**Background**
A racing school teaches pilots to fly through gates by the live picture from the aircraft. It needs small racing quadcopters that arrive built, with spares it can fit itself. Pupils hit gates, posts and concrete every day, so repair matters as much as speed.

**Goals**
- Motor-to-motor diagonal of 210 mm, with four 127 mm propellers.
- Up to 9.5 N of thrust from each propeller.
- No more than 420 g without propellers, straps, battery and action camera.
- Carry a 75 g action camera, looking 25 to 35° upward.
- Let the pilot's camera be set anywhere from level to 45° upward.
- After a crash, let the school repair one damaged corner without replacing the rest of the frame, using hand tools and a soldering iron.
- Stop the motors within two seconds of losing the radio signal.

**Constraints**
- Fifty a year, at a middle price. Spares should be cheap.
- With propellers and antenna on, but battery and action camera off, it must fit a case 330 by 290 by 160 mm inside.
- Battery: four-cell lithium pack, 16.8 V full, about 160 g, with an XT60 connector, held by 20 mm straps.
- Propellers have 5 mm bores. The flight electronics use the standard 30.5 mm square of M3 holes.
- The pilot's camera is a bought 26 mm unit, 28 mm across its side bosses, with M2 threads. The video antenna has an SMA connector.
- Control is on 2.4 GHz and video on 5.8 GHz.
- It flies in dry weather and lands on grass, dust and concrete. Without its battery it may lie in a parked car at 60 °C.
- The maker is a small workshop with routers, mills, lathes, laser cutters, several kinds of printer and an electronics bench. Its suppliers offer sheet metal, moulding, casting and surface treatment.

**Design reasoning**

**What the brief asks of the structure**

1. **Flying weight.** I plan for 392 g dry, 20 g of propellers and straps, a 160 g pack and a 75 g camera: 647 g, or 6.3 N. Four rotors at 9.5 N give 38 N, six times the weight. The structure is therefore sized by full thrust at an arm's tip, and by crashes that should break cheap parts.

**Fitting four discs round a long body**

2. **Arm angle.** A square cross at 45° puts each motor 74 mm out both ways. Its propeller centre would then lie 59 mm from the end standoff, inside the disc's 63.5 mm radius. I set the arms 38° from the cross axis. The discs then clear the standoffs by about 2 mm and each other by 2.3 mm (2 × 105 × sin 38° − 127).

3. **Two decks.** A single deck would be lighter but leaves the boards and camera exposed. Eight aluminium hexagon standoffs, 35 mm long, hold a top plate over them. The signal leads arch up to 33 mm above the deck, so 30 mm standoffs would be too short. At 35 mm, 4 mm stays free over the leads where the front battery strap passes.

**Arms that break alone**

4. **Separate arms.** A one-piece lower frame has fewer joints, but one broken arm scraps it all. Four identical arms are clamped between two 2 mm plates, two of them turned over.

5. **Locating them.** With bolts alone, 0.2 mm of clearance in one hole becomes 0.2 × 94/19 = 1 mm at the motor, too much beside a 2.3 mm gap. Two 2.5 mm dowels, 20.5 mm apart, are pressed into each arm and slip into the plates with 0.02 mm of play. That moves the motor by about 0.1 mm. The dowels are 10 mm long, a stock length, and stand 1 mm out below the 9 mm of plates and arm, less than the screw heads do.

6. **Material and section.** Carbon fibre laminate is several times stiffer. It also costs more, conducts beside open boards and shades the aerials. For a school that breaks arms I choose phenolic laminate, 14 × 5 mm.
   - The plates end 68 mm from the motor. The weakest section is at the outer bolt hole, 75 mm from the motor. Even if the plates took no share, stress there would be 9.5 × 75 / (10.8 × 5²/6) = 16 MPa. The hole's edge roughly doubles that, to 32 MPa, against a bending strength near 100 MPa. Fatigue life isn't shown; it has to be worked out from the supplier's figures.
   - With a modulus near 7 GPa, the tip rises 9.5 × 68³ / (3 × 7000 × 145.8) = 1.0 mm at full thrust. A 4 mm arm would rise 1.9 mm.
   - The tip also leans inward, by 1.5 × 1.0 / 68 = 0.022 rad. At the propeller, about 23 mm above the arm's middle, that is 0.5 mm. It takes 2 × 0.5 × sin 38° = 0.6 mm of the 2.3 mm between two propellers; 4 mm arms would take 1.2 mm, over half.
   - The fifth millimetre adds about 17 g, with the bumpers, dowels and motor screws that go with it. Those screws are 12 mm long, and the guard washers have 2 mm flanges, so that the screws end 1.1 mm under the coils.
   - This flex is the main price of the choice.

**Thrust, current and heat**

7. **Motors.** A bought 2205 outrunner of 2300 rpm per volt gives 4.15 mN m per ampere: 0.06 N m at 15 A and 0.11 N m at 27 A.
   - A 127 mm disc at 9.5 N needs at least 168 W of ideal power, which is 0.06 N m at 27,000 rpm. A real propeller at 55 to 60% efficiency needs 0.10 to 0.11 N m, so full thrust uses nearly all the peak torque.
   - There is no reducer. Two 3 × 8 × 4 mm bearings carry the shaft, and a clip under the lower one holds the bell against the thrust.

8. **Speed controllers.** One four-way board in the body would save the supply and signal leads along the arms, but it would sit in still air and fail as a whole. Each arm carries its own 32 × 13.5 mm board, 40 to 72 mm from the centre. The disc begins at 41.5 mm, so nearly all of the board lies in the propeller's wash.

9. **Supply.** Four motors draw 60 A steadily and 108 A for seconds. The XT60 is rated at 60 A and 120 A, so the motors alone use up its steady rating, and the boards' 0.4 A takes the total past it. The controllers' limits must hold the steady total to 60 A. The power board also makes 5 V for the controls and 12 V for the video.

**Cameras and crash parts**

10. **Pilot's camera.** It turns on two M2 screws between two 1.5 mm side plates, whose tabs sit in both decks. Tightening the screws squeezes the plates on its bosses. The lens meets the lower deck at 24.8° down and the top plate's notch at 54.7° up.

11. **Action camera.** A hinged mount would adjust, but it can shift in a crash. A fixed 30° wedge has a 21 × 2.8 mm tunnel for the strap, and a notch that keeps the pilot's view open.

12. **Printed parts.** The wedge, four motor guards and two bumpers are PETG. At 50 sets a year a mould is not worth its cost, and PLA would soften in a hot car. Aluminium washers and sleeves carry the screws' clamp through the guards and the wedge, so those joints don't loosen as plastic creeps. The bumpers are clamped directly, at about 13 MPa. In a hot car PETG creeps under that and the screws can loosen, so the bumpers need sleeves too, which aren't in the model yet.

**How it is made**

- Phenolic plates, arms and camera plates: milled from sheet. Inside corners are rounded for the cutter, and the tab shoulders have reliefs.
- Standoffs, propeller washers, guard washers and wedge sleeves: turned from 6061-T6.
- Guards, bumpers and wedge: filament printed flat on the bed. The washer and sleeve seats are reamed.
- Boards: FR4, etched, placed and reflowed.
- Foam pads and EPDM insulators: laser cut.
- Bought: motors, camera, radio and video units, antenna, connectors, nylon posts, dowels, screws and nuts.

**Leads**

- Each controller has three phase leads outward, and two supply and two signal leads inward.
- Signal leads plug into latching sockets. Throttle, signal and video plugs have two, three and five ways, so they can't be swapped between kinds.
- The battery lead is tied to a saddle on the rear bumper, which keeps its pull off the solder joints.

**Order of assembly**

1. Build each arm on the bench: motor, guard with its washers, four screws, then controller, sleeve and dowels.
2. Set the arms on the bottom plate, add the lower deck, and slide in the bumpers.
3. Drive twenty M3 × 14 screws from below into lock nuts, standoffs and stack posts.
4. Fit and solder the power board, then add the flight controller, receiver, LED strip and aerial tubes.
5. Seat the camera between its plates.
6. Close the top plate with its transmitter, then screw down the wedge.
7. Fit the antenna before applying power. Propellers go on last.

**Check against the brief**

| Target | Verdict |
|---|---|
| 210 mm diagonal, 127 mm propellers | Met at rest, with about 2 mm of clearance; at full thrust to be tested |
| 9.5 N per propeller | To be tested; little torque in reserve |
| 420 g | Not shown: 392 g by estimate, without fuse, bumper sleeves and lacquer; to be weighed complete |
| 75 g camera at 25 to 35° | Met, 30° |
| Pilot's camera, level to 45° | Met, 24.8° down to 54.7° up; friction hold to be tested |
| Case 330 × 290 × 160 mm | Met, about 292 × 256 × 138 mm with the battery lead folded in |
| One corner repairable | Met with a ready-built spare arm, but slowly; reusing the old controller also takes tape in place of its sleeve |
| Motors stop within 2 s | To be tested; set to 1 s |
| Battery, propeller, board, camera and antenna interfaces | Met: XT60, 22 mm slots for the straps; M5 studs; M3 holes 30.5 mm apart; 28 mm between camera plates, M2 screws; SMA |
| 2.4 GHz control, 5.8 GHz video | Met by the bought units |
| Landing on grass, dust and concrete | Missed until the boards are lacquered; then to be tested |
| 60 °C storage | Missed until the bumpers have sleeves; then to be tested |
| Middle price, cheap spares | Not costed; a set and a spare arm must be priced before release |

**Weak spots**

- **Arm flex.** With about 40 g at the tip, an arm should ring near 77 Hz, which is still low for a racer's control loop. The flight controller's filter must be set to suit; if that fails, the arms need glass-epoxy laminate, over twice as stiff. At full thrust the tips also lean inward and take up part of the 2 mm propeller clearances; about 1.7 mm should be left between two propellers, or 1.3 mm with the play of dowels and motor screws. Both must be measured on the first unit.
- **Arm replacement.** The dowels enter both plates, so all twenty lower screws come out. The top plate and flight controller come off too, to reach two soldered supply leads. The spares still have to include self-fusing silicone tape. In repairs it is wound by hand in place of the shrunk sleeve, so that the old controller can be refitted without hot air.
- **Cooling.** The speed controllers would overheat under steady load in still air. A jammed rotor gives no wash, so each is programmed to cut out on stall and throttle back when hot. The limits are still to be found on the bench.
- **Protection.** There is no main switch; pulling the battery plug cuts the power. The boards are open to wet, and damp grass or dust can bridge them; they still lack the protective lacquer they need. A short after a crash could start a fire, so the plus lead needs a fuse by the plug, sized to pass 108 A for seconds yet clear the pack's short-circuit current. That need is missed, and the model below has no fuse. Its time curve has to be matched to the chosen pack, and a holder found that stands crashes. Fuse, holder, bumper sleeves and lacquer together may weigh no more than the 28 g left under the limit. The fuse, the bumper sleeves, the lacquer, the controllers' limits and a proven propeller clearance must come before any delivery.

design.py (build123d, millimetres) builds the pieces and their assembly, and ends with product, the parts list, where each made piece names the folder of its shop programs. Its other words: bodies: what moves as one, the first standing still; joins: how the copies of a body hold; joints: a tree, each at 0 in the pose drawn; holds_by: the pair that keeps a setting, or hand, or load; flexible: thin and springy; stops: copies that meet at the end of a range; cables: drawn only; order: each copy with the way it comes from, and how far; show: about six seconds of the product at work; in_place: wound, tied or threaded where it sits; yearly: how many are made in a year; spec: the ratings, loads, sizes and flows of such a product; drives: what moves each axis; tools: tool points with their payload; balances: it walks, flies, swims or balances. Part 1 of 2:

FILE: design.py
"""Nose toward -y, left side toward +x."""
import math

from build123d import *


UP = (Align.CENTER, Align.CENTER, Align.MIN)
DOWN = (Align.CENTER, Align.CENTER, Align.MAX)
SIDES = (-1, 1)  # right, left

# Fasteners
M2, M3, M5 = 2, 3, 5
M2_CLEAR, M3_CLEAR, M3_PRINTED = 2.2, 3.2, 3.4
BUTTON_D, BUTTON_H, BUTTON_RIM, BUTTON_TOP, BUTTON_KEY = 5.7, 1.65, 0.25, 2.6, 2  # ISO 7380 M3
CAP_D, CAP_H, CAP_KEY = 3.8, 2, 1.5  # ISO 4762 M2
LONG_SCREW, MOTOR_SCREW, TOP_SCREW, CAMERA_SCREW = 14, 12, 6, 6
PIVOT_WASHER_D, PIVOT_WASHER_T = 5, 0.3  # ISO 7089 M2
GUARD_WASHER_D, GUARD_WASHER_T, GUARD_SEAT, WEDGE_SEAT, SEAT_PRESS = 8, 2, 6, 4.5, 0.04  # metal that takes the screws' clamp past the prints
DOWEL_D, DOWEL_L, DOWEL_END, DOWEL_PRESS, DOWEL_SLIP = 2.5, 10, 0.25, 2.48, 2.52  # ISO 2338 m6, and its reamed holes in the arms and in the plates
LEAD_IN = 0.3  # on hidden holes, slots and pilots
HEX_AF, HEX_CHAMFER = 5.5, 0.4  # standoffs, stack posts and M3 nuts
NUT_H, LOCK_NUT_H, LOCK_COLLAR = 2.4, 4, 5.2
PROP_NUT_AF, PROP_NUT_HEX, PROP_NUT_H, PROP_NUT_COLLAR = 8, 3.4, 5, 7.8  # DIN 985 M5

# Layout
DIAGONAL = 210
REACH = DIAGONAL / 2
ARM_ANGLE = 38  # from the cross axis
ARMS = (180 - ARM_ANGLE, 180 + ARM_ANGLE, ARM_ANGLE, -ARM_ANGLE)  # rear right, front right, rear left, front left
QUADRANTS = ((-1, 1), (-1, -1), (1, 1), (1, -1))
SPOKE_ANGLES = (45, 45, 45, 20)
ROW, INNER_Y, END_Y = 15, 27, 77  # standoff rows, 2 clear of 127 mm propellers
STANDOFFS = [(side * ROW, y) for y in (-END_Y, -INNER_Y, INNER_Y, END_Y) for side in SIDES]
STANDOFF_L, STANDOFF_THREAD, STANDOFF_DRILL, M3_TAP_DRILL = 35, 8, 11, 2.5
STACK = 30.5  # the standard flight controller hole square
STACK_HOLES = [(sx * STACK / 2, sy * STACK / 2) for sx, sy in QUADRANTS]

PLATE_T, LOWER_T, ARM_T = 1.5, 2, 5  # top and camera plates; the two plates that clamp the arms; arms
BODY_W, BODY_END, EAR_R, BLEND_R = 35, 79, 4, 3
ARM_W, ARM_ROOT_GAP, ARM_ROOT_R, PAD_R, NECK_R = 14, 0.3, 2, 15, 10
ARM_BOLTS = (11, 30)  # along the arm
ARM_DOWELS = ((5.8, 0), (26, -3.4))  # along and across; their play moves a motor by 0.1, of the 2.3 between the propellers
MOTOR_PAIRS, MOTOR_CROSS, CLIP_HOLE = (16, 19), 45, 7  # the standard 16 x 19 motor foot
BELLY_WINDOW, BELLY_WINDOW_R, BELLY_WINDOW_Y = (20, 16), 4, (-62, -42, 42, 62)
NOTCH_W, NOTCH_Y, NOTCH_R = 23.6, -57.5, 7  # the lens looks up through it
STRAP_SLOT, STRAP_X, STRAP_Y = (22, 2), 12.5, (-8, 42)  # for 20 mm webbing
TAIL_W, TAIL_R, SMA_Y, SMA_HOLE = 22, 6.5, 91, 6.5  # for a 1/4-36 SMA bulkhead
SMA_HOLE_FLAT, SMA_HOLE_R = 6, 1  # the standard D-hole, across its flat
CAGE_Y, CAGE_L, CAGE_FOOT, CAGE_FOOT_H, CAGE_WAIST, CAGE_NECK, CAGE_R = -52.5, 39, 10.5, 2.5, 10, 7, 1.5
TAB_W, TAB_RELIEF, TAB_TIP, TAB_SLOT = 4.5, 0.8, 0.5, (5.6, 1.8)
TAB_OFFSET = (CAGE_L - CAGE_FOOT) / 2

# Printed parts
GUARD_D, GUARD_H, GUARD_WALL, GUARD_FLOOR, GUARD_MOUTH = 36, 14.8, 2, 2.4, 8
GUARD_PILOT, GUARD_PILOT_H, GUARD_DRAIN = 6.7, 2, 4  # centres it in the arm's clip hole
BED_CHAMFER = 0.3
BUMPER_RAIL, BUMPER_WINDOW_R = 6, 4
WING_ROOT_Y, WING_X, WING_STRUT, BAR_Y, BAR_T, BAR_H, BAR_NOTCH = 42, 36.5, 3.2, 84, 2.6, 9, 5
BAR_NOTCH_X = 22  # way for the LED strip's wires
SADDLE_H, TIE_Y, TIE_WAY = 6, 83, (3, 1.6)  # the battery lead's saddle, its height from the deck
WEDGE_TILT, WEDGE_H, WEDGE_FRONT, WEDGE_CORNER, WEDGE_EAR_H, WEDGE_SPOT = 30, 31.4, -72.5, 3, 4.6, 6.6
WEDGE_SLEEVE_EDGE = 0.2
TUNNEL, TUNNEL_Y, TUNNEL_UNDER = (21, 2.8), -44, 4.6  # strap way of the action camera
TUNNEL_STEEPER = 3  # than the ramp, so that its roof prints without support

# Heights
GUARD_Z = BUTTON_H + GUARD_WASHER_T  # it stands on the heads of the motor screws
ARM_Z = GUARD_Z + GUARD_FLOOR
ARM_TOP = ARM_Z + ARM_T
BOTTOM_Z = ARM_Z - LOWER_T
DECK_TOP = ARM_TOP + LOWER_T
TOP_Z = DECK_TOP + STANDOFF_L
ROOF_Z = TOP_Z + PLATE_T

# 2205 outrunner, heights from its mounting face
BASE_D, BASE_H, BASE_VENT, BASE_VENT_R, LEAD_WAY, LEAD_FLOOR = 26, 3, (4.6, 6), 9, 7.4, 0.3
TUBE_D, TUBE_H, TUBE_SHOULDER, TUBE_STEP = 9.4, 12.4, 10.8, 7
SHAFT_D, SHAFT_FROM, SHAFT_TO = 3, -0.4, 20
BEARING_D, BEARING_W, RACE_D, RACE_GAP = 8, 4, 4.4, 0.1  # 693ZZ
BEARING_Z = (1.2, TUBE_H - BEARING_W)
SHIM_D, SHIM_T, CLIP_D, CLIP_T, CLIP_GROOVE, CLIP_MOUTH = 4.4, 0.3, 6, 0.6, 2.3, 1.9
TEETH, STATOR_D, STATOR_H, STATOR_Z, YOKE_D, TOOTH_W, SHOE_T, SLOT_MOUTH = 12, 22, 5, 5.3, 12.6, 1.5, 0.9, 1.4
COIL_FROM, COIL_WIRE, COIL_H, COIL_WIDTHS, LINK_RING = 6.5, 0.8, 8.2, (3.2, 3.6, 4, 4.4), (5.6, 6.8, 0.9)
MAGNETS, MAGNET_W, MAGNET_H, AIR_GAP = 14, 4, 5.7, 0.2
BELL_D, RING_T, RING_Z, RING_TOP = 27, 0.8, 3.6, 11.2
SPIGOT_H, RIM_ID, RIM_TOP, SPOKE_Z, SPOKE_TOP, BELL_CHAMFER = 0.6, 24.2, 12.3, 12.9, 14.5, 0.5
SPOKES, WINDOW_R, WINDOW_AT = 4, 7.6, 13.6
BELL_SEAM = 0.25  # the broken edges where cap and flux ring meet
SEAT_D, SEAT_Z, SEAT_GROOVE, STUD_TOP = 11, 17, 0.4, 33.5  # M5 propeller stud
BOOT, BOOT_WALL, BOOT_FROM, BOOT_TO = (6.6, 2.6), 0.3, 10, 24
LEAD_Z = LEAD_FLOOR + BOOT[1] / 2
WASHER_D, WASHER_BORE, WASHER_RIM, WASHER_TOP_D, WASHER_H = 14, 5.2, 1.2, 8, 2.8
WASHER_Z = SEAT_Z
PROP_NUT_Z = 29.2

# Speed controllers
FULL_VOLTS, PEAK_AMPS = 16.8, 27  # four cells; each motor
ESC_AT, ESC_L, ESC_W, ESC_T, ESC_R = 56, 32, 13.5, 1, 1
ESC_POWER_PAD, ESC_SIGNAL_PAD, ESC_PHASE_PAD = (-13.2, 4.1), (-14.2, 0.75), (13, 4.2)  # along, across
FOAM_T, FOAM_W = 1.5, 4.5  # a pad under each end; the parts under the board lie between them
INSULATOR_L, INSULATOR_T = 35, 0.5
SLEEVE_L, SLEEVE_WALL, SLEEVE_H, SLEEVE_R, SLEEVE_GRIP = 37, 0.4, 11.5, 4.8, 0.06
ESC_Z = ARM_TOP + INSULATOR_T + FOAM_T

# Board stack
BOARD, BOARD_T, BOARD_R = 36, 1.6, 2.75
LOWER_POST, UPPER_POST, POST_STUD, POST_DEPTH = 10, 6, 6, (7, 5)
DAMPER_D, DAMPER_T = 6, 0.8  # squeezed from 1
PDB_Z = DECK_TOP + LOWER_POST
FC_Z = PDB_Z + BOARD_T + UPPER_POST + DAMPER_T
FC_TOP = FC_Z + BOARD_T
PDB_TAB_W, PDB_TAB_Y = 18, 28
BATTERY_PAD, BATTERY_HOLE = (4.9, 21.3), 3.8
SIDE_PAD, END_PAD, FEED_HOLE = (15, 6.5), (8.3, 15), 2
WIRE_PITCH, WIRE_HOLE = 2, 0.8
CAMERA_PADS, FC_PADS, VTX_PADS = (0, -15.8), (0, -12.4), (-2, 13)
CAP_PITCH, CAP_PAD_Y = 3.5, 26.2
PIN_PITCH, PIN_W, PIN_HOLE, PIN_BELOW, PIN_ABOVE, HEADER_H, HEADER_X, HEADER_WAYS = 2.54, 0.64, 1, 3, 9, 2.5, -13.4, (3, 6)
HEADER_PINS = [(i * PIN_PITCH, (j - 2.5) * PIN_PITCH) for j in range(6) for i in (-1, 0, 1)]
CAPACITOR_D, CAPACITOR_L, CAPACITOR_Y = 8, 20, 30.5

# JST GH latching plugs, for 30 to 26 AWG up to 1 over the insulation; the contacts lie along x, the latch toward +y
PLUG_PITCH, PLUG_END, SOCKET_END = 1.25, 1.25, 2.25  # the ends lie so far beyond the outer contacts
SOCKET_T, SOCKET_BACK, SOCKET_H, PLUG_T, PLUG_H, PLUG_DEPTH, PLUG_PLAY = 4.25, 1.75, 4.05, 2.4, 5.7, 2.45, 0.05
LATCH_W, LATCH_T, LATCH_GAP, LATCH_ROOT, LATCH_BARB, LATCH_CATCH, LATCH_TIP = 2, 0.4, 0.5, 0.8, 0.35, 1, 2
THROTTLE_WAYS, SIGNAL_WAYS, VIDEO_WAYS = 2, 3, 5  # each kind of lead fits its own sockets only
SOCKET_X, SOCKET_Y = 7.7, 14
THROTTLE_SOCKETS = [(sx * SOCKET_X, sy * SOCKET_Y) for sx, sy in QUADRANTS]
SIGNAL_SOCKETS = POWER_SOCKET, RX_SOCKET, LED_SOCKET = (0, -SOCKET_Y), (0, SOCKET_Y), (SOCKET_X, 7.2)
PLUG_Z, PLUG_PROUD = FC_TOP + SOCKET_H, PLUG_H - PLUG_DEPTH

# Flight camera, looking toward -y from its pivot
CAMERA_TILT, CAMERA_TILTS = 35, (-24.8, 54.7)  # the lens meets the deck, and the notch
CAMERA_W, CAMERA_CASE, CAMERA_DEPTH, CAMERA_R, CAMERA_BOSS, CAMERA_THREAD = 28, 26, 14, 2.5, 7, 5
HOLDER_D, HOLDER_END, LENS_THREAD, LENS_NECK, LENS_D, LENS_END = 15, 13, 12, 21.5, 14, 26.5  # M12 x 0.5 lens
LENS_MOUTH, LENS_SINK, GLASS_D, GLASS_H = 10.4, 1.5, 7, 1.1
LOCK_RING_T = 2
LEAD_CLIP, LEAD_CLIP_WALL, LEAD_CLIP_Y = (8, 4, 4), 1, -22
CAMERA_Z = DECK_TOP + STANDOFF_L / 2
CAGE_X = CAMERA_W / 2 + PLATE_T / 2

# Radio and video
VTX, VTX_Y, VTX_SOCKET, VTX_COAX = (22, 20, 5.5), 65, (-5.5, 5), 1.3  # behind the rear battery strap
RX, RX_Y = (19, 26, 4.5), 64.5
MODULE_R = 1.2
SMA_D, SMA_AF, SMA_NUT_H, SMA_BARREL, SMA_ELBOW, SMA_ELBOW_H, SMA_TAIL = 6.35, 8, 2.4, 11, 6, 6, (3.6, 9)
SMA_FLAT = 5.9  # across the flat that keys it in the plate
COUPLING_Z, COUPLING_H = ROOF_Z + 4.2, 8
STEM, STEM_BOOTS, STEM_COLLAR = (4.6, 65), ((6.4, 20), (5.4, 30)), (9, 3)  # diameter, and height above the coupling's mouth or length
HEAD_W, HEAD_H, HEAD_LOBE, HEAD_HOLLOW, HEAD_DISH, HEAD_EDGE = 25, 22, 3.5, 1.8, 34, 2
HEAD_SEAM, BOOT_EDGE = 0.6, 0.4
AERIAL_D, AERIAL_BORE, AERIAL_FOOT, AERIAL_L, AERIAL_BEND = 3.2, 2, 22, 106, 8
AERIAL_LEAN, AERIAL_SWING, AERIAL_KNEE_Z = 37, 10, TOP_Z - 5
AERIAL_BACK = HEX_AF / math.sqrt(3) + AERIAL_D / 2  # it lies against the standoff
TIP_D, TIP_L = 4.2, 12
BINDING_Z, BINDING_L, BINDING_WALL = DECK_TOP + 9, 18, 0.3
LED_BAR, LED_SIZE, LED_PITCH, LEDS = (70, 1, 8), (5, 1.6, 5), 11, 6
LOOP_PAD, LOOP_PAD_Y = (20, 107, 2.5), 31
XT60, XT60_KEY, XT60_WALL, XT60_DEPTH, XT60_PITCH, XT60_PIN, XT60_CUP = (16, 15.6, 8.1), 2.4, 0.8, 8, 7.2, 3.5, (4.2, 4)
TIE_W, TIE_T, TIE_HEAD = 2.5, 1, (5, 4.7, 3.6)
XT60_AT, XT60_SLOPE, XT60_YAW, XT60_ROLL, XT60_SLEEVE_L = (-57, 130), 18, 12, 15, 16

# Wire diameters over the insulation
AWG14, AWG18, AWG20, AWG26, AWG28, COAX, AERIAL_WIRE, CAP_WIRE = 3.5, 2.3, 1.8, 1, 0.9, 1.8, 1.1, 0.6
ARCH = 30.5  # the signal leads arch this high over the deck into their plugs, and leave 4 for the front battery strap
INSULATION = {"black": "black rubber", "red": "#d8281e plastic", "white": "#ececec plastic", "yellow": "#e8b820 plastic", "brown": "#6a3a22 plastic",
              "green": "#2f8f4a plastic", "grey": "#8c8c8c plastic", "bare": "tin"}


def polar(radius, angle):
    return radius * math.cos(math.radians(angle)), radius * math.sin(math.radians(angle))


def three_pads(middle):
    return [(middle[0] + k * WIRE_PITCH, middle[1]) for k in (-1, 0, 1)]


MOTOR_HOLES = [polar(MOTOR_PAIRS[k % 2] / 2, MOTOR_CROSS + 90 * k) for k in range(4)]
BOLT_HOLES = [polar(u, angle) for angle in ARMS for u in ARM_BOLTS]
DOWEL_HOLES = [(sx * at.X, sy * at.Y) for sx, sy in QUADRANTS for at in (Vector(dowel).rotate(Axis.Z, ARM_ANGLE) for dowel in ARM_DOWELS)]
TAB_SLOTS = [(side * CAGE_X, CAGE_Y + end * TAB_OFFSET) for side in SIDES for end in SIDES]
OVER = Rot(180, 0, 0)
IN_CAMERA, IN_VTX = Pos(0, CAMERA_DEPTH / 2) * Rot(-90, 0, 180), Pos(*VTX_SOCKET) * OVER  # the mouths of their sockets
ARM_STACK_HOLE = polar(STACK / math.sqrt(2), 45 - ARM_ANGLE)
# Each speed controller has its plus lead on the left, looking inward: (plus, minus) on the power board.
FEED_PADS = [[(sx * x, sy * y) for x, y in (SIDE_PAD, END_PAD)][::sx * sy] for sx, sy in QUADRANTS]
BATTERY_PADS = [(side * BATTERY_PAD[0], BATTERY_PAD[1]) for side in SIDES]
CAP_PADS = [(side * CAP_PITCH / 2, CAP_PAD_Y) for side in SIDES]


# ---------------------------------------------------------------- outlines

def blended(sketch, radius):
    """The outline with its inside corners rounded for the cutter."""
    with BuildSketch() as outline:
        add(sketch)
        offset(amount=radius)
        offset(amount=-radius)
    return outline.sketch


def bay_outline(y0, y1):
    """The body's width from y0 to y1, with an ear round each standoff on the way."""
    with BuildSketch() as bay:
        with Locations((0, (y0 + y1) / 2)):
            RectangleRounded(BODY_W, y1 - y0, EAR_R)
        with Locations([p for p in STANDOFFS if y0 < p[1] < y1]):
            Circle(EAR_R)
    return bay.sketch


def lower_outline():
    """Bottom plate and lower deck: the body, with a tongue over each arm's root."""
    with BuildSketch() as outline:
        add(bay_outline(-BODY_END, BODY_END))
        for angle in (ARM_ANGLE, -ARM_ANGLE):
            SlotCenterToCenter(2 * ARM_BOLTS[1], ARM_W, rotation=angle)
    return blended(outline.sketch, BLEND_R)


def lens_notch():
    with BuildSketch() as notch:
        with Locations((0, NOTCH_Y)):
            RectangleRounded(NOTCH_W, END_Y, NOTCH_R, align=(Align.CENTER, Align.MAX))
    return notch.sketch


def forked_outline(y1):
    """The top plate's outline from its two prongs back to y1."""
    with BuildSketch() as fork:
        with Locations((0, (y1 - END_Y) / 2)):
            Rectangle(BODY_W, y1 + END_Y)
        add(lens_notch(), mode=Mode.SUBTRACT)
        with Locations([p for p in STANDOFFS if p[1] <= y1]):
            Circle(EAR_R)
    return fork.sketch


def spacer_outline(end):
    """What a bumper fills between the lower plates, at the nose (-1) or the tail (1). The plates spread each standoff screw's 0.4 N m to 13 MPa on it."""
    y0, y1 = sorted((end * (INNER_Y - BODY_END + END_Y), end * BODY_END))
    with BuildSketch() as spacer:
        add(blended(bay_outline(y0, y1), BLEND_R))
        with Locations((0, (y0 + y1) / 2)):
            RectangleRounded(BODY_W - 2 * BUMPER_RAIL, y1 - y0 - 2 * BUMPER_RAIL, BUMPER_WINDOW_R, mode=Mode.SUBTRACT)
        with Locations(STANDOFFS):
            Circle(M3_PRINTED / 2, mode=Mode.SUBTRACT)
    return spacer.sketch


def hexagon(across_flats, height, edge):
    """A hexagon prism with turned ends; its corners point along x."""
    corner = across_flats / math.sqrt(3)
    with BuildPart() as prism:
        with BuildSketch(Plane.XZ):
            Polygon((0, 0), (corner - edge, 0), (corner + edge, 2 * edge), (corner + edge, height - 2 * edge), (corner - edge, height), (0, height), align=None)
        revolve(axis=Axis.Z)
        with BuildSketch():
            RegularPolygon(corner, 6)
        extrude(amount=height, mode=Mode.INTERSECT)
    return prism.part


def ring(outside, bore, height):
    with BuildPart() as part:
        Cylinder(outside / 2, height, align=UP)
        Cylinder(bore / 2, height, align=UP, mode=Mode.SUBTRACT)
    return part.part


# ---------------------------------------------------------------- frame

def make_bottom_plate():
    with BuildPart() as plate:
        with BuildSketch():
            add(lower_outline())
            with Locations(STANDOFFS + STACK_HOLES + BOLT_HOLES):
                Circle(M3_CLEAR / 2, mode=Mode.SUBTRACT)
            with Locations([(0, y) for y in BELLY_WINDOW_Y]):
                RectangleRounded(*BELLY_WINDOW, BELLY_WINDOW_R, mode=Mode.SUBTRACT)
        extrude(amount=LOWER_T)
        with Locations([(*at, LOWER_T) for at in DOWEL_HOLES]):
            CounterSinkHole(DOWEL_SLIP / 2, DOWEL_SLIP / 2 + LEAD_IN, counter_sink_angle=90)
    return plate.part


def make_lower_deck():
    """Underside up, as it is machined."""
    with BuildPart() as deck:
        with BuildSketch():
            add(lower_outline())
            with Locations(STANDOFFS + STACK_HOLES + BOLT_HOLES):
                Circle(M3_CLEAR / 2, mode=Mode.SUBTRACT)
            with Locations(TAB_SLOTS):
                SlotOverall(*TAB_SLOT, rotation=90, mode=Mode.SUBTRACT)
        extrude(amount=LOWER_T)
        with Locations([(*at, LOWER_T) for at in DOWEL_HOLES]):
            CounterSinkHole(DOWEL_SLIP / 2, DOWEL_SLIP / 2 + LEAD_IN, counter_sink_angle=90)
    return deck.part


def make_top_plate():
    """Underside up, as it is machined."""
    with BuildSketch() as d_hole:
        Circle(SMA_HOLE / 2)
        split(bisect_by=Plane.ZX.offset(SMA_HOLE_FLAT - SMA_HOLE / 2), keep=Keep.BOTTOM)
        fillet(d_hole.vertices().group_by(Axis.Y)[-1], SMA_HOLE_R)
    with BuildSketch() as outline:
        add(forked_outline(END_Y))
        Polygon((TAIL_W / 2, END_Y), (TAIL_R, SMA_Y + TAIL_R), (-TAIL_R, SMA_Y + TAIL_R), (-TAIL_W / 2, END_Y), align=None)
        fillet(outline.vertices().group_by(Axis.Y)[-1], TAIL_R)
    with BuildPart() as plate:
        with BuildSketch():
            add(blended(outline.sketch, BLEND_R))
            with Locations(STANDOFFS):
                Circle(M3_CLEAR / 2, mode=Mode.SUBTRACT)
            with Locations((0, SMA_Y)):
                add(d_hole.sketch, mode=Mode.SUBTRACT)
            with Locations([(side * STRAP_X, y) for side in SIDES for y in STRAP_Y]):
                SlotOverall(*STRAP_SLOT, rotation=90, mode=Mode.SUBTRACT)
        extrude(amount=PLATE_T)
        with BuildSketch():
            with Locations(TAB_SLOTS):
                SlotOverall(*TAB_SLOT, rotation=90)
        extrude(amount=PLATE_T, mode=Mode.SUBTRACT)
        chamfer(plate.edges(Select.LAST).group_by(Axis.Z)[-1], LEAD_IN)
    return plate.part


def make_arm():
    """Along x from the craft's centre. The four roots butt in a cross; two arms lie turned over."""
    half, slope = ARM_W / 2, math.tan(math.radians(ARM_ANGLE))
    with BuildPart() as arm:
        with BuildSketch() as outline:
            Polygon((ARM_ROOT_GAP, 0), (ARM_ROOT_GAP + half / slope, -half), (REACH, -half), (REACH, half), (ARM_ROOT_GAP + half * slope, half), align=None)
            fillet(outline.vertices().sort_by(Axis.X)[:3], ARM_ROOT_R)
            with Locations((REACH, 0)):
                Circle(PAD_R)
            fillet(outline.vertices().filter_by(lambda v: REACH - PAD_R < v.X < REACH), NECK_R)
            with Locations(ARM_STACK_HOLE, *((u, 0) for u in ARM_BOLTS)):
                Circle(M3_CLEAR / 2, mode=Mode.SUBTRACT)
            with Locations(*ARM_DOWELS):
                Circle(DOWEL_PRESS / 2, mode=Mode.SUBTRACT)
            with Locations((REACH, 0)):
                Circle(CLIP_HOLE / 2, mode=Mode.SUBTRACT)
                with PolarLocations(sum(MOTOR_PAIRS) / 4, 4, MOTOR_CROSS):
                    SlotCenterToCenter((MOTOR_PAIRS[1] - MOTOR_PAIRS[0]) / 2, M3_CLEAR, mode=Mode.SUBTRACT)
        extrude(amount=ARM_T / 2, both=True)
        with Locations([(*at, ARM_T / 2) for at in ARM_DOWELS]):
            CounterSinkHole(DOWEL_PRESS / 2, DOWEL_PRESS / 2 + LEAD_IN, counter_sink_angle=90)
    return arm.part


def make_arm_dowel():
    with BuildPart() as dowel:
        Cylinder(DOWEL_D / 2, DOWEL_L, align=UP)
        chamfer(dowel.edges().filter_by(GeomType.CIRCLE), DOWEL_END)
    return dowel.part


def make_camera_plate():
    """A cross with the camera's pivot in its middle and a tab on each foot."""
    x, y = CAGE_L / 2, STANDOFF_L / 2
    quarter = [(CAGE_WAIST, 0), (x, y - 2 * CAGE_FOOT_H), (x, y), (x - CAGE_FOOT, y), (x - CAGE_FOOT, y - CAGE_FOOT_H), (0, CAGE_NECK)]
    half = quarter + [(-u, v) for u, v in quarter[-2:0:-1]]
    with BuildPart() as plate:
        with BuildSketch() as outline:
            Polygon(*half, *((-u, -v) for u, v in half), align=None)
            fillet(outline.vertices().filter_by(lambda v: abs(v.Y) < y), CAGE_R)
            with GridLocations(2 * TAB_OFFSET, STANDOFF_L, 2, 2):
                Rectangle(TAB_W, 2 * PLATE_T)
                with GridLocations(TAB_W + 2 * TAB_RELIEF, 0, 2, 1):
                    Circle(TAB_RELIEF, mode=Mode.SUBTRACT)  # lets the shoulders seat
            chamfer(outline.vertices().filter_by(lambda v: abs(v.Y) > y + PLATE_T - TAB_TIP), TAB_TIP)
            Circle(M2_CLEAR / 2, mode=Mode.SUBTRACT)
        extrude(amount=PLATE_T / 2, both=True)
    return plate.part


def make_standoff():
    with BuildPart() as standoff:
        add(hexagon(HEX_AF, STANDOFF_L, HEX_CHAMFER))
        for end in (Plane.XY.offset(STANDOFF_L), Plane.YX):
            with Locations(end):
                Cylinder(M3 / 2, STANDOFF_THREAD, align=DOWN, mode=Mode.SUBTRACT)
                Cylinder(M3_TAP_DRILL / 2, STANDOFF_DRILL, align=DOWN, mode=Mode.SUBTRACT)
    return standoff.part


# ---------------------------------------------------------------- printed parts

def make_motor_guard():
    """A cup under the arm's pad, open toward the arm at -x."""
    with BuildPart() as guard:
        Cylinder(GUARD_D / 2, GUARD_H, align=UP)
        with BuildSketch(Plane.XY.offset(GUARD_FLOOR)):
            Circle(GUARD_D / 2 - GUARD_WALL)
            with Locations((-GUARD_MOUTH, 0)):
                Rectangle(GUARD_D, GUARD_D, align=(Align.MAX, Align.CENTER))
        extrude(amount=GUARD_H, mode=Mode.SUBTRACT)
        Cylinder(GUARD_PILOT / 2, GUARD_FLOOR + GUARD_PILOT_H, align=UP)
        chamfer(guard.edges(Select.LAST).sort_by(Axis.Z)[-1], LEAD_IN)
        with BuildSketch():
            Circle(GUARD_DRAIN / 2)
            with Locations(MOTOR_HOLES):
                Circle(GUARD_SEAT / 2)
        extrude(amount=GUARD_H, mode=Mode.SUBTRACT)
        chamfer(guard.edges().group_by(Axis.Z)[0], BED_CHAMFER)
    return guard.part


def make_guard_washer():
    """A shoulder washer: its shank passes the guard's floor and bears on the arm, so a motor screw clamps no plastic.
    The screw enters the motor's base by 2.6 and ends 1.1 under the coils."""
    with BuildPart() as washer:
        Cylinder((GUARD_SEAT + SEAT_PRESS) / 2, GUARD_FLOOR, align=DOWN)
        chamfer(washer.edges().group_by(Axis.Z)[0], LEAD_IN)
        Cylinder(GUARD_WASHER_D / 2, GUARD_WASHER_T, align=UP)
        Hole(M3_CLEAR / 2)
    return washer.part


def make_front_bumper():
    with BuildPart() as bumper:
        extrude(spacer_outline(-1), ARM_T)
    return bumper.part


def make_rear_bumper():
    """The tail's spacer, with a strut to each end of an upright bar for the LED strip, and a saddle to which the battery lead is tied."""
    edge = BODY_W / 2
    with BuildSketch() as wing:
        Polygon((edge, WING_ROOT_Y), (WING_X, BAR_Y), (edge, BAR_Y), align=None)
        lead = WING_STRUT * (BAR_Y - WING_ROOT_Y) / (WING_X - edge)
        Polygon((edge, WING_ROOT_Y + lead), (WING_X - WING_STRUT, BAR_Y), (edge, BAR_Y), align=None, mode=Mode.SUBTRACT)
    with BuildPart() as bumper:
        with BuildSketch():
            add([spacer_outline(1), wing.sketch, mirror(wing.sketch, Plane.YZ, mode=Mode.PRIVATE)])
            with Locations((0, (BODY_END + BAR_Y) / 2)):
                Rectangle(BODY_W, BAR_Y - BODY_END)
        extrude(amount=ARM_T, dir=(0, 0, 1))
        with Locations((0, BAR_Y + BAR_T / 2)):
            Box(2 * WING_X, BAR_T, BAR_H, align=UP)
        with Locations((BAR_NOTCH_X, BAR_Y + BAR_T / 2, ARM_T)):
            Box(BAR_NOTCH, BAR_T, BAR_H, align=UP, mode=Mode.SUBTRACT)
        with Locations((0, TIE_Y)):
            Box(2 * AWG14, 2 * (BAR_Y + BAR_T - TIE_Y), ARM_T + LOWER_T + SADDLE_H, align=UP)
        with Locations((0, TIE_Y, BAR_H)):
            Box(2 * AWG14, *TIE_WAY, align=UP, mode=Mode.SUBTRACT)
    return bumper.part


def make_camera_wedge():
    """Ramp for an action camera, on the four front standoff screws."""
    screws = [p for p in STANDOFFS if p[1] < 0]
    ramp = Plane((0, WEDGE_FRONT, WEDGE_H)).rotated((-WEDGE_TILT, 0, 0))
    with BuildPart() as wedge:
        with BuildSketch() as tower:
            with Locations((0, (WEDGE_FRONT - INNER_Y) / 2)):
                Rectangle(BODY_W, -INNER_Y - WEDGE_FRONT)
            chamfer(tower.vertices().group_by(Axis.Y)[0], WEDGE_CORNER)
            add(lens_notch(), mode=Mode.SUBTRACT)
            fillet(tower.vertices().filter_by(lambda v: v.Y < WEDGE_FRONT + 2 * WEDGE_CORNER), WEDGE_CORNER / 3)
        extrude(amount=WEDGE_H)
        split(bisect_by=ramp, keep=Keep.BOTTOM)
        extrude(blended(forked_outline(-INNER_Y), BLEND_R), WEDGE_EAR_H)
        with Locations(ramp):
            with Locations((0, (TUNNEL_Y - WEDGE_FRONT) / math.cos(math.radians(WEDGE_TILT)), -TUNNEL_UNDER)):
                Box(2 * BODY_W, *TUNNEL, rotation=(-TUNNEL_STEEPER, 0, 0), mode=Mode.SUBTRACT)
        with Locations([(x, y, WEDGE_EAR_H) for x, y in screws]):
            Cylinder(WEDGE_SPOT / 2, WEDGE_H, align=UP, mode=Mode.SUBTRACT)
            Cylinder(WEDGE_SEAT / 2, WEDGE_EAR_H, align=DOWN, mode=Mode.SUBTRACT)
        chamfer([hole.edge() for hole in wedge.faces().sort_by(Axis.Z)[0].inner_wires()], BED_CHAMFER)
    return wedge.part


def make_wedge_sleeve():
    """Carries a screw's clamp through the wedge's ear to the top plate; the rim of the head keeps the wedge."""
    with BuildPart() as sleeve:
        Cylinder((WEDGE_SEAT + SEAT_PRESS) / 2, WEDGE_EAR_H, align=UP)
        chamfer(sleeve.edges().group_by(Axis.Z)[-1], WEDGE_SLEEVE_EDGE)
        Hole(M3_CLEAR / 2)
    return sleeve.part


# ---------------------------------------------------------------- motor: leads toward -x

def make_motor_base():
    with BuildPart() as base:
        with BuildSketch():
            Circle(BASE_D / 2)
            with PolarLocations(BASE_VENT_R, 4):
                RectangleRounded(*BASE_VENT, BASE_VENT[0] / 3, mode=Mode.SUBTRACT)
            with Locations(MOTOR_HOLES):
                Circle(M3 / 2, mode=Mode.SUBTRACT)
        extrude(amount=BASE_H)
        with Locations((-BASE_VENT_R, 0, LEAD_FLOOR)):
            Box(BASE_D, LEAD_WAY, BASE_H, align=(Align.MAX, Align.CENTER, Align.MIN), mode=Mode.SUBTRACT)
        Cylinder(TUBE_SHOULDER / 2, STATOR_Z, align=UP)
        Cylinder(TUBE_D / 2, TUBE_H, align=UP)
        Cylinder(TUBE_STEP / 2, TUBE_H, align=UP, mode=Mode.SUBTRACT)
        Cylinder(BEARING_D / 2, BEARING_Z[0] + BEARING_W, align=UP, mode=Mode.SUBTRACT)
        with Locations((0, 0, BEARING_Z[1])):
            Cylinder(BEARING_D / 2, BEARING_W, align=UP, mode=Mode.SUBTRACT)
    return base.part


def make_motor_stator():
    with BuildPart() as stator:
        with BuildSketch(Plane.XY.offset(STATOR_Z)):
            Circle(STATOR_D / 2)
            Circle(STATOR_D / 2 - SHOE_T, mode=Mode.SUBTRACT)
            with PolarLocations(STATOR_D / 2, TEETH, 180 / TEETH):
                Rectangle(3 * SHOE_T, SLOT_MOUTH, mode=Mode.SUBTRACT)
            with PolarLocations(0, TEETH):
                Rectangle((STATOR_D - SHOE_T) / 2, TOOTH_W, align=(Align.MIN, Align.CENTER))
            Circle(YOKE_D / 2)
            Circle(TUBE_D / 2, mode=Mode.SUBTRACT)
        extrude(amount=STATOR_H)
    return stator.part


def make_motor_windings():
    middle = STATOR_Z + STATOR_H / 2
    inner, outer, thick = LINK_RING
    with BuildPart() as coil:
        for k, width in enumerate(COIL_WIDTHS):
            with BuildSketch(Plane.YZ.offset(COIL_FROM + k * COIL_WIRE)):
                with Locations((0, middle)):
                    SlotOverall(COIL_H - k % 2 * COIL_WIRE / 2, width, rotation=90)
                    Rectangle(TOOTH_W, STATOR_H, mode=Mode.SUBTRACT)
            extrude(amount=COIL_WIRE)
    with BuildPart() as windings:
        with PolarLocations(0, TEETH):
            add(coil.part)
        with Locations((0, 0, middle - COIL_H / 2 + thick / 3)):
            add(ring(2 * outer, 2 * inner, thick))  # the wires from coil to coil
        with Locations((-outer - COIL_WIRE, 0, LEAD_FLOOR)):
            Box(COIL_WIRE, BOOT[0] - 2 * COIL_WIRE, middle - COIL_H / 2 + thick / 2, align=UP)  # the joints to the three leads
    return windings.part


def make_motor_lead_boot():
    with BuildPart() as boot:
        with BuildSketch(Plane.YZ.offset(-BOOT_TO)):
            with Locations((0, LEAD_Z)):
                SlotOverall(*BOOT)
                SlotOverall(BOOT[0] - 2 * BOOT_WALL, BOOT[1] - 2 * BOOT_WALL, mode=Mode.SUBTRACT)
        extrude(amount=BOOT_TO - BOOT_FROM)
    return boot.part


def make_motor_bearing_outer_ring():
    return ring(BEARING_D, RACE_D + RACE_GAP, BEARING_W)


def make_motor_bearing_inner_ring():
    return ring(RACE_D, SHAFT_D, BEARING_W)


def make_motor_bell():
    """The spoked cap, with the propeller's seat and stud."""
    rim, spigot, seat, stud = BELL_D / 2, BELL_D / 2 - RING_T, SEAT_D / 2, M5 / 2
    groove = (SPOKE_TOP + SEAT_Z) / 2
    with BuildPart() as bell:
        with BuildSketch(Plane.XZ):
            Polygon((SHAFT_D / 2, TUBE_H), (RACE_D / 2, TUBE_H), (RACE_D / 2, SPOKE_Z), (RIM_ID / 2, SPOKE_Z), (RIM_ID / 2, RING_TOP - SPIGOT_H),
                    (spigot, RING_TOP - SPIGOT_H), (spigot, RING_TOP), (rim - BELL_SEAM, RING_TOP), (rim, RING_TOP + BELL_SEAM), (rim, RIM_TOP - BELL_CHAMFER),
                    (rim - BELL_CHAMFER, SPOKE_TOP), (seat, SPOKE_TOP), (seat, groove - SEAT_GROOVE), (seat - SEAT_GROOVE, groove), (seat, groove + SEAT_GROOVE),
                    (seat, SEAT_Z - SEAT_GROOVE), (seat - SEAT_GROOVE, SEAT_Z), (stud, SEAT_Z),
                    (stud, STUD_TOP - BELL_CHAMFER), (stud - BELL_CHAMFER, STUD_TOP), (0, STUD_TOP), (0, SHAFT_TO), (SHAFT_D / 2, SHAFT_TO), align=None)
        revolve(axis=Axis.Z)
        with BuildSketch(Plane.XY.offset(RIM_TOP)):
            with PolarLocations(WINDOW_AT, SPOKES, 180 / SPOKES):
                Circle(WINDOW_R)
        extrude(amount=SPOKE_TOP - RIM_TOP, mode=Mode.SUBTRACT)
    return bell.part


def make_motor_flux_ring():
    with BuildPart() as flux_ring:
        Cylinder(BELL_D / 2, RING_TOP - RING_Z, align=UP)
        chamfer(flux_ring.edges().filter_by(GeomType.CIRCLE), BELL_SEAM)
        Hole(BELL_D / 2 - RING_T)
    return flux_ring.part


def make_motor_magnet():
    with BuildPart() as magnet:
        with BuildSketch(Plane.XY.offset(RING_TOP - SPIGOT_H - MAGNET_H)):
            Circle(BELL_D / 2 - RING_T)
            Circle(STATOR_D / 2 + AIR_GAP, mode=Mode.SUBTRACT)
            Rectangle(BELL_D, MAGNET_W, align=(Align.MIN, Align.CENTER), mode=Mode.INTERSECT)
        extrude(amount=MAGNET_H)
    return magnet.part


def make_motor_shaft():
    with BuildPart() as shaft:
        with Locations((0, 0, SHAFT_FROM)):
            Cylinder(SHAFT_D / 2, SHAFT_TO - SHAFT_FROM, align=UP)
        chamfer(shaft.edges().filter_by(GeomType.CIRCLE), SHIM_T)
        with Locations((0, 0, BEARING_Z[0] - SHIM_T - CLIP_T)):
            add(ring(CLIP_D, CLIP_GROOVE, CLIP_T), mode=Mode.SUBTRACT)
    return shaft.part


def make_motor_shim():
    return ring(SHIM_D, SHAFT_D, SHIM_T)


def make_motor_clip():
    with BuildPart() as clip:
        add(ring(CLIP_D, CLIP_GROOVE, CLIP_T))
        Box(CLIP_D, CLIP_MOUTH, CLIP_T, align=(Align.MIN, Align.CENTER, Align.MIN), mode=Mode.SUBTRACT)
    return clip.part


def make_propeller_washer():
    """Slides on the stud and passes the nut's force to the propeller's hub: 1.5 N m on the nut gives 1500 N, which holds ten times the motor's peak torque."""
    bore = WASHER_BORE / 2
    with BuildPart() as washer:
        with BuildSketch(Plane.XZ):
            Polygon((bore, LEAD_IN), (bore + LEAD_IN, 0), (WASHER_D / 2, 0), (WASHER_D / 2, WASHER_RIM), (WASHER_TOP_D / 2, WASHER_H), (bore, WASHER_H), align=None)
        revolve(axis=Axis.Z)
    return washer.part


# ---------------------------------------------------------------- boards

def make_speed_controller():
    with BuildPart() as board:
        with BuildSketch():
            RectangleRounded(ESC_L, ESC_W, ESC_R)
        extrude(amount=ESC_T)
    return board.part


def make_foam_pad():
    with BuildPart() as pad:
        with BuildSketch():
            RectangleRounded(FOAM_W, ESC_W, ESC_R)
        extrude(amount=FOAM_T)
    return pad.part


def make_insulator():
    with BuildPart() as strip:
        with BuildSketch():
            RectangleRounded(INSULATOR_L, ESC_W, ESC_R)
        extrude(amount=INSULATOR_T)
    return strip.part


def make_arm_sleeve():
    """Shrunk round the arm and its speed controller."""
    with BuildPart() as sleeve:
        with BuildSketch(Plane.YZ) as room:
            Rectangle(ARM_W - SLEEVE_GRIP, SLEEVE_H, align=(Align.CENTER, Align.MIN))
            fillet(room.vertices().group_by(Axis.Y)[-1], SLEEVE_R)
            inside = room.sketch_local
            offset(amount=SLEEVE_WALL)
            add(inside, mode=Mode.SUBTRACT)
        extrude(amount=SLEEVE_L / 2, both=True)
    return sleeve.part


def make_power_board():
    with BuildPart() as board:
        with BuildSketch() as outline:
            RectangleRounded(BOARD, BOARD, BOARD_R)
            RectangleRounded(PDB_TAB_W, PDB_TAB_Y, BOARD_R, align=(Align.CENTER, Align.MIN))
            fillet(outline.vertices().filter_by(lambda v: abs(abs(v.X) - PDB_TAB_W / 2) + abs(v.Y - BOARD / 2) < 0.01), ESC_R)
            for places, hole in ((STACK_HOLES, M3_CLEAR), (BATTERY_PADS, BATTERY_HOLE), (sum(FEED_PADS, []), FEED_HOLE),
                                 (CAP_PADS + three_pads(CAMERA_PADS) + three_pads(FC_PADS) + three_pads(VTX_PADS), WIRE_HOLE)):
                with Locations(places):
                    Circle(hole / 2, mode=Mode.SUBTRACT)
        extrude(amount=BOARD_T)
    return board.part


def make_flight_controller():
    with BuildPart() as board:
        with BuildSketch():
            RectangleRounded(BOARD, BOARD, BOARD_R)
            with Locations(STACK_HOLES):
                Circle(M3_CLEAR / 2, mode=Mode.SUBTRACT)
            with Locations([(HEADER_X + x, y) for x, y in HEADER_PINS]):
                Circle(PIN_HOLE / 2, mode=Mode.SUBTRACT)
        extrude(amount=BOARD_T)
    return board.part


def make_header_body():
    with BuildPart() as body:
        with BuildSketch():
            Rectangle(*(ways * PIN_PITCH for ways in HEADER_WAYS))
            with Locations(HEADER_PINS):
                Rectangle(PIN_W, PIN_W, mode=Mode.SUBTRACT)
        extrude(amount=HEADER_H)
    return body.part


def make_header_pin():
    with BuildPart() as pin:
        with Locations((0, 0, -PIN_BELOW)):
            Box(PIN_W, PIN_W, PIN_BELOW + PIN_ABOVE, align=UP)
    return pin.part


def contact_row(ways):
    return (ways - 1) * PLUG_PITCH


def socket_room(ways):
    """What a socket leaves free under its mouth at z = 0: the plug's way, the latch's way, which keys it, and the window that the barb falls into."""
    latch_face = PLUG_T / 2 + LATCH_GAP + LATCH_T
    from_row = (Align.CENTER, Align.MIN, Align.MAX)
    with BuildPart() as room:
        Box(contact_row(ways) + 2 * (PLUG_END + PLUG_PLAY), PLUG_T + 2 * PLUG_PLAY, PLUG_DEPTH, align=DOWN)
        Box(LATCH_W + 2 * PLUG_PLAY, latch_face + PLUG_PLAY, PLUG_DEPTH, align=from_row)
        with Locations((0, 0, PLUG_PLAY - LATCH_CATCH)):
            Box(LATCH_W + 2 * PLUG_PLAY, SOCKET_T - SOCKET_BACK, LATCH_TIP - LATCH_CATCH + 2 * PLUG_PLAY, align=from_row)
    return room.part


def gh_socket(ways):
    with BuildPart() as socket:
        with Locations((0, -SOCKET_BACK)):
            Box(contact_row(ways) + 2 * SOCKET_END, SOCKET_T, SOCKET_H, align=(Align.CENTER, Align.MIN, Align.MAX))
        add(socket_room(ways), mode=Mode.SUBTRACT)
    return socket.part


def gh_plug(ways):
    """Pushed home, with the socket's mouth at z = 0."""
    body, inner = PLUG_T / 2, PLUG_T / 2 + LATCH_GAP
    outer, root = inner + LATCH_T, PLUG_PROUD - LATCH_ROOT
    with BuildPart() as plug:
        with Locations((0, 0, -PLUG_DEPTH)):
            Box(contact_row(ways) + 2 * PLUG_END, PLUG_T, PLUG_H, align=UP)
        chamfer(plug.edges().group_by(Axis.Z)[0], LEAD_IN)
        with BuildSketch(Plane.YZ):
            Polygon((body, PLUG_PROUD), (body, root), (inner, root), (inner, -LATCH_TIP), (outer, -LATCH_TIP), (outer + LATCH_BARB, -LATCH_CATCH),
                    (outer, -LATCH_CATCH), (outer, PLUG_PROUD), align=None)
        extrude(amount=LATCH_W / 2, both=True)
    return plug.part


def make_throttle_socket():
    return gh_socket(THROTTLE_WAYS)


def make_throttle_plug():
    return gh_plug(THROTTLE_WAYS)


def make_signal_socket():
    return gh_socket(SIGNAL_WAYS)


def make_signal_plug():
    return gh_plug(SIGNAL_WAYS)


def make_video_plug():
    return gh_plug(VIDEO_WAYS)


def make_capacitor():
    with BuildPart() as can:
        Cylinder(CAPACITOR_D / 2, CAPACITOR_L, align=UP)
        fillet(can.edges().filter_by(GeomType.CIRCLE), CAP_WIRE)
    return can.part


def stack_post(length, depth):
    with BuildPart() as post:
        add(hexagon(HEX_AF, length, HEX_CHAMFER))
        Cylinder(M3 / 2, length + POST_STUD, align=UP)
        Cylinder(M3 / 2, depth, align=UP, mode=Mode.SUBTRACT)
        chamfer(post.edges().group_by(Axis.Z)[-1], BED_CHAMFER)
    return post.part


def make_lower_post():
    return stack_post(LOWER_POST, POST_DEPTH[0])


def make_upper_post():
    return stack_post(UPPER_POST, POST_DEPTH[1])


def make_damper():
    return ring(DAMPER_D, M3, DAMPER_T)


# ---------------------------------------------------------------- camera, radio and battery plug

def make_camera_case():
    with BuildPart() as case:
        with BuildSketch(Plane.XZ):
            RectangleRounded(CAMERA_CASE, CAMERA_CASE, CAMERA_R)
        extrude(amount=CAMERA_DEPTH / 2, both=True)
        chamfer(case.faces().filter_by(Axis.Y).edges(), CAMERA_R / 3)
        with Locations(Plane.XZ):
            Cylinder(HOLDER_D / 2, HOLDER_END, align=UP)
            with Locations((0, 0, HOLDER_END)):
                Cylinder(LENS_THREAD / 2, HOLDER_END - CAMERA_DEPTH / 4, align=DOWN, mode=Mode.SUBTRACT)
        with Locations(IN_CAMERA):
            add(socket_room(VIDEO_WAYS), mode=Mode.SUBTRACT)
        Cylinder(CAMERA_BOSS / 2, CAMERA_W, rotation=(0, 90, 0), align=Align.CENTER)
        with Locations(Plane.YZ.offset(CAMERA_W / 2), Plane.ZY.offset(CAMERA_W / 2)):
            Cylinder(M2 / 2, CAMERA_THREAD, align=DOWN, mode=Mode.SUBTRACT)
    return case.part


def make_camera_lens():
    with BuildPart() as lens:
        with BuildSketch():
            Polygon((0, -CAMERA_DEPTH / 2), (0, LENS_SINK - LENS_END), (GLASS_D / 2, LENS_SINK - LENS_END), (LENS_MOUTH / 2, -LENS_END), (LENS_D / 2, -LENS_END),
                    (LENS_D / 2, -LENS_NECK), (LENS_THREAD / 2, -LENS_NECK), (LENS_THREAD / 2, -CAMERA_DEPTH / 2), align=None)
        revolve(axis=Axis.Y)
    return lens.part


def make_camera_lock_ring():
    """Locks the lens at its focus."""
    return ring(HOLDER_D, LENS_THREAD, LOCK_RING_T)


def make_camera_glass():
    radius = (GLASS_D ** 2 / 4 + GLASS_H ** 2) / (2 * GLASS_H)
    with BuildPart() as glass:
        with BuildSketch():
            with BuildLine():
                edge = Polyline((0, LENS_SINK - LENS_END - GLASS_H), (0, LENS_SINK - LENS_END), (GLASS_D / 2, LENS_SINK - LENS_END))
                RadiusArc(edge @ 1, edge @ 0, radius)
            make_face()
        revolve(axis=Axis.Y)
    return glass.part


def make_camera_lead_clip():
    """A hook on an adhesive foot; the lead slides in from +x."""
    width, length, height = LEAD_CLIP
    with BuildPart() as clip:
        Box(*LEAD_CLIP, align=UP)
        fillet(clip.edges().filter_by(Axis.Y).sort_by(Axis.X)[:2], LEAD_CLIP_WALL)
        with Locations((LEAD_CLIP_WALL, 0, height - LEAD_CLIP_WALL)):
            Box(width, length, AWG28, align=DOWN, mode=Mode.SUBTRACT)
    return clip.part


def sleeved_module(size):
    with BuildPart() as module:
        Box(*size, align=UP)
        fillet(module.edges().filter_by(Axis.Y), MODULE_R)
    return module.part


def make_video_transmitter():
    with BuildPart() as transmitter:
        add(sleeved_module(VTX))
        with Locations(IN_VTX):
            add(socket_room(VIDEO_WAYS), mode=Mode.SUBTRACT)
    return transmitter.part


def make_receiver():
    return sleeved_module(RX)


def make_sma_bulkhead():
    """Its flange bears under the top plate at z = 0, and its flat takes the antenna's 0.6 N m; the nut is tightened to 1 N m. The pigtail leaves forward."""
    with BuildPart() as jack:
        with Locations((0, 0, -SMA_NUT_H)):
            add(hexagon(SMA_AF, SMA_NUT_H, HEX_CHAMFER))
            Box(SMA_ELBOW, SMA_ELBOW, SMA_ELBOW_H, align=DOWN)
        with Locations(Plane.XZ.shift_origin((0, 0, -SMA_NUT_H - SMA_ELBOW_H / 2))):
            Cylinder(SMA_TAIL[0] / 2, SMA_TAIL[1], align=UP)
        Cylinder(SMA_D / 2, SMA_BARREL, align=UP)
        chamfer(jack.edges().group_by(Axis.Z)[-1], HEX_CHAMFER)
        with Locations((0, SMA_FLAT - SMA_D / 2)):
            Box(SMA_D, SMA_D, SMA_BARREL, align=(Align.CENTER, Align.MIN, Align.MIN), mode=Mode.SUBTRACT)
    return jack.part


def plain_nut(across_flats, height, thread):
    with BuildPart() as nut:
        add(hexagon(across_flats, height, HEX_CHAMFER))
        Cylinder(thread / 2, height, align=UP, mode=Mode.SUBTRACT)
    return nut.part


def make_sma_nut():
    return plain_nut(SMA_AF, SMA_NUT_H, SMA_D)


def make_antenna_coupling():
    with BuildPart() as coupling:
        add(hexagon(SMA_AF, COUPLING_H, HEX_CHAMFER))
        Cylinder(SMA_D / 2, TOP_Z + SMA_BARREL - COUPLING_Z, align=UP, mode=Mode.SUBTRACT)
    return coupling.part


def make_antenna():
    """Coaxial stem and four-lobed head in black shrink sleeve."""
    half, neck, middle = HEAD_W / 2, STEM[1], STEM[1] + HEAD_H / 2
    with BuildPart() as antenna:
        with BuildSketch(Plane.XY.offset(neck)) as lobes:
            with BuildLine():
                for k in range(4):
                    SagittaArc(polar(half * math.sqrt(2), 45 + 90 * k), polar(half * math.sqrt(2), 135 + 90 * k), HEAD_HOLLOW)
            make_face()
            fillet(lobes.vertices(), HEAD_LOBE)
        extrude(amount=HEAD_H)
        with Locations([(0, 0, middle + end * (HEAD_H / 2 + math.sqrt(HEAD_DISH ** 2 - 2 * half ** 2))) for end in SIDES]):
            Sphere(HEAD_DISH, rotation=(90, 0, 0), mode=Mode.SUBTRACT)
        fillet(antenna.faces().filter_by(GeomType.SPHERE).edges(), HEAD_EDGE)
        with BuildSketch(Plane.XY.offset(middle)):
            Circle(HEAD_W)
            offset(lobes.sketch_local, -HEAD_SEAM / 2, mode=Mode.SUBTRACT)
        extrude(amount=HEAD_SEAM, mode=Mode.SUBTRACT)
        with BuildSketch(Plane.XZ):
            Polygon((0, COUPLING_H), (STEM[0] / 2, COUPLING_H), (STEM[0] / 2, neck - STEM_COLLAR[1]), (STEM_COLLAR[0] / 2, neck), (STEM_COLLAR[0] / 2, middle), (0, middle), align=None)
            for d, top in STEM_BOOTS:
                Polygon((0, COUPLING_H), (d / 2, COUPLING_H), (d / 2, top - BOOT_EDGE), (d / 2 - BOOT_EDGE, top), (0, top), align=None)
        revolve(axis=Axis.Z)
    return antenna.part


def make_aerial_tube():
    """Upright along the standoff, then leaning out toward +x from the knee at the origin."""
    up, out = polar(AERIAL_L, AERIAL_LEAN)
    with BuildPart() as tube:
        with BuildLine(Plane.XZ):
            FilletPolyline((0, -AERIAL_FOOT), (0, 0), (out, up), radius=AERIAL_BEND)
        with BuildSketch(Plane.XY.offset(-AERIAL_FOOT)):
            Circle(AERIAL_D / 2)
            Circle(AERIAL_BORE / 2, mode=Mode.SUBTRACT)
        sweep()
    return tube.part

def make_aerial_cap():
    """The tube's end lies at z = 0."""
    with BuildPart() as cap:
        with Locations((0, 0, TIP_D / 2)):
            Cylinder(TIP_D / 2, TIP_L, align=DOWN)
        fillet(cap.edges().group_by(Axis.Z)[-1], TIP_D / 2.5)
        Cylinder(AERIAL_D / 2, TIP_L, align=DOWN, mode=Mode.SUBTRACT)
    return cap.part


def make_aerial_sleeve():
    """Shrunk round a rear standoff and the tube behind it."""
    corner = HEX_AF / math.sqrt(3)
    reach = math.hypot(HEX_AF / 2, AERIAL_BACK - corner / 2)
    turn = math.degrees(math.acos(AERIAL_D / 2 / reach) - math.atan2(AERIAL_BACK - corner / 2, HEX_AF / 2))
    x, y = polar(AERIAL_D / 2, turn)
    with BuildPart() as sleeve:
        with BuildSketch() as room:
            with BuildLine():
                sides = Polyline((-x, AERIAL_BACK + y), *(polar(corner, 150 + 60 * k) for k in range(5)), (x, AERIAL_BACK + y))
                ThreePointArc(sides @ 1, (0, AERIAL_BACK + AERIAL_D / 2), sides @ 0)
            inside = make_face()
            offset(amount=BINDING_WALL)
            add(inside, mode=Mode.SUBTRACT)
        extrude(amount=BINDING_L, dir=(0, 0, 1))
    return sleeve.part


def make_led_strip():
    with BuildPart() as strip:
        Box(*LED_BAR, align=(Align.CENTER, Align.MIN, Align.CENTER))
    return strip.part


def make_led():
    with BuildPart() as led:
        Box(*LED_SIZE, align=(Align.CENTER, Align.MIN, Align.CENTER))
    return led.part


def make_battery_pad():
    with BuildPart() as pad:
        with BuildSketch():
            RectangleRounded(*LOOP_PAD[:2], BLEND_R)
        extrude(amount=LOOP_PAD[2])
        fillet(pad.edges().group_by(Axis.Z)[-1], LOOP_PAD[2] / 2)
    return pad.part


def make_battery_plug():
    """XT60 shroud: the mouth at x = 0, its underside at z = 0, the bevelled minus side toward -y."""
    with BuildPart() as plug:
        with BuildSketch(Plane.YZ) as section:
            Rectangle(*XT60[1:], align=(Align.CENTER, Align.MIN))
            chamfer(section.vertices().group_by(Axis.X)[0], XT60_KEY)
        extrude(amount=XT60[0])
        with BuildSketch(Plane.YZ):
            offset(section.sketch_local, -XT60_WALL)
        extrude(amount=XT60_DEPTH, mode=Mode.SUBTRACT)
        with BuildSketch(Plane.YZ):
            with Locations([(side * XT60_PITCH / 2, XT60[2] / 2) for side in SIDES]):
                Circle(XT60_PIN / 2)
        extrude(amount=XT60[0], mode=Mode.SUBTRACT)
    return plug.part


def make_battery_pin():
    with BuildPart() as pin:
        with Locations(Plane.YZ.offset(XT60_WALL)):
            Cylinder(XT60_PIN / 2, XT60[0], align=UP)
        chamfer(pin.edges().group_by(Axis.X)[0], HEX_CHAMFER)
        with Locations(Plane.YZ.offset(XT60[0])):
            Cylinder(XT60_CUP[0] / 2, XT60_CUP[1], align=UP)
    return pin.part


def make_battery_pin_sleeve():
    """Shrunk over a solder cup and the end of its lead, along z from the plug's back."""
    with BuildPart() as sleeve:
        with BuildSketch(Plane.XZ):
            with BuildLine():
                cup, lead, step = XT60_CUP[0] / 2, AWG14 / 2, XT60_CUP[1]
                bore = [(cup, 0), (cup, step), (lead, 2 * step), (lead, XT60_SLEEVE_L)]
                Polyline(*bore, *((r + SLEEVE_WALL, z) for r, z in bore[::-1]), close=True)
            make_face()
        revolve(axis=Axis.Z)
    return sleeve.part


def make_battery_lead_tie():
    """Through the saddle and round both leads, which lie on it at z = 0."""
    under = LOWER_T + SADDLE_H - (BAR_H - ARM_T) - TIE_WAY[1]
    with BuildPart() as tie:
        with BuildSketch(Plane.XZ) as bundle:
            with Locations((0, -under)):
                Rectangle(2 * AWG14, under + AWG14, align=(Align.CENTER, Align.MIN))
            fillet(bundle.vertices().group_by(Axis.Y)[-1], AWG14 / 2)
            inside = bundle.sketch_local
            offset(amount=TIE_T)
            add(inside, mode=Mode.SUBTRACT)
        extrude(amount=TIE_W / 2, both=True)
        with Locations((AWG14, 0, AWG14 / 2)):
            Box(*TIE_HEAD, align=(Align.MIN, Align.CENTER, Align.CENTER))
    return tie.part


# ---------------------------------------------------------------- screws and nuts

def button_screw(length):
    with BuildPart() as screw:
        with BuildSketch(Plane.XZ):
            with BuildLine():
                side = Polyline((BUTTON_TOP / 2, BUTTON_H), (0, BUTTON_H), (0, -length), (M3 / 2 - BED_CHAMFER, -length), (M3 / 2, BED_CHAMFER - length),
                                (M3 / 2, 0), (BUTTON_D / 2, 0), (BUTTON_D / 2, BUTTON_RIM))
                RadiusArc(side @ 0, side @ 1, M3)
            make_face()
        revolve(axis=Axis.Z)
        with BuildSketch(Plane.XY.offset(BUTTON_H)):
            RegularPolygon(BUTTON_KEY / 2, 6, major_radius=False)
        extrude(amount=-BUTTON_KEY / 2, mode=Mode.SUBTRACT)
    return screw.part


def make_frame_screw():
    return button_screw(LONG_SCREW)


def make_motor_screw():
    """Also holds the camera wedge."""
    return button_screw(MOTOR_SCREW)


def make_top_screw():
    return button_screw(TOP_SCREW)


def make_camera_screw():
    with BuildPart() as screw:
        Cylinder(CAP_D / 2, CAP_H, align=UP)
        Cylinder(M2 / 2, CAMERA_SCREW, align=DOWN)
        chamfer(screw.edges().group_by(Axis.Z)[0] + screw.edges().group_by(Axis.Z)[-1], M2 / 10)
        with BuildSketch(Plane.XY.offset(CAP_H)):
            RegularPolygon(CAP_KEY / 2, 6, major_radius=False)
        extrude(amount=-CAP_H / 2, mode=Mode.SUBTRACT)
    return screw.part


def make_camera_washer():
    return ring(PIVOT_WASHER_D, M2_CLEAR, PIVOT_WASHER_T)


def lock_nut(across_flats, hex_height, collar, height, thread):
    with BuildPart() as nut:
        add(hexagon(across_flats, hex_height, HEX_CHAMFER))
        Cylinder(collar / 2, height, align=UP)
        fillet(nut.edges().group_by(Axis.Z)[-1], thread / 6)
        Cylinder(thread / 2, height, align=UP, mode=Mode.SUBTRACT)
    return nut.part


def make_arm_nut():
    return lock_nut(HEX_AF, NUT_H, LOCK_COLLAR, LOCK_NUT_H, M3)


def make_propeller_nut():
    return lock_nut(PROP_NUT_AF, PROP_NUT_HEX, PROP_NUT_COLLAR, PROP_NUT_H, M5)


def make_stack_nut():
    return plain_nut(HEX_AF, NUT_H, M3)


# ---------------------------------------------------------------- places

FACE_DOWN = Rot(0, 180, 0)
ON_ARM = [Rot(0, 0, angle) for angle in ARMS]
ON_PAD = [place * Pos(REACH, 0, ARM_TOP) for place in ON_ARM]
UNDER_GUARD = [place * Pos(*at, GUARD_Z - ARM_TOP) * OVER for place in ON_PAD for at in MOTOR_HOLES]
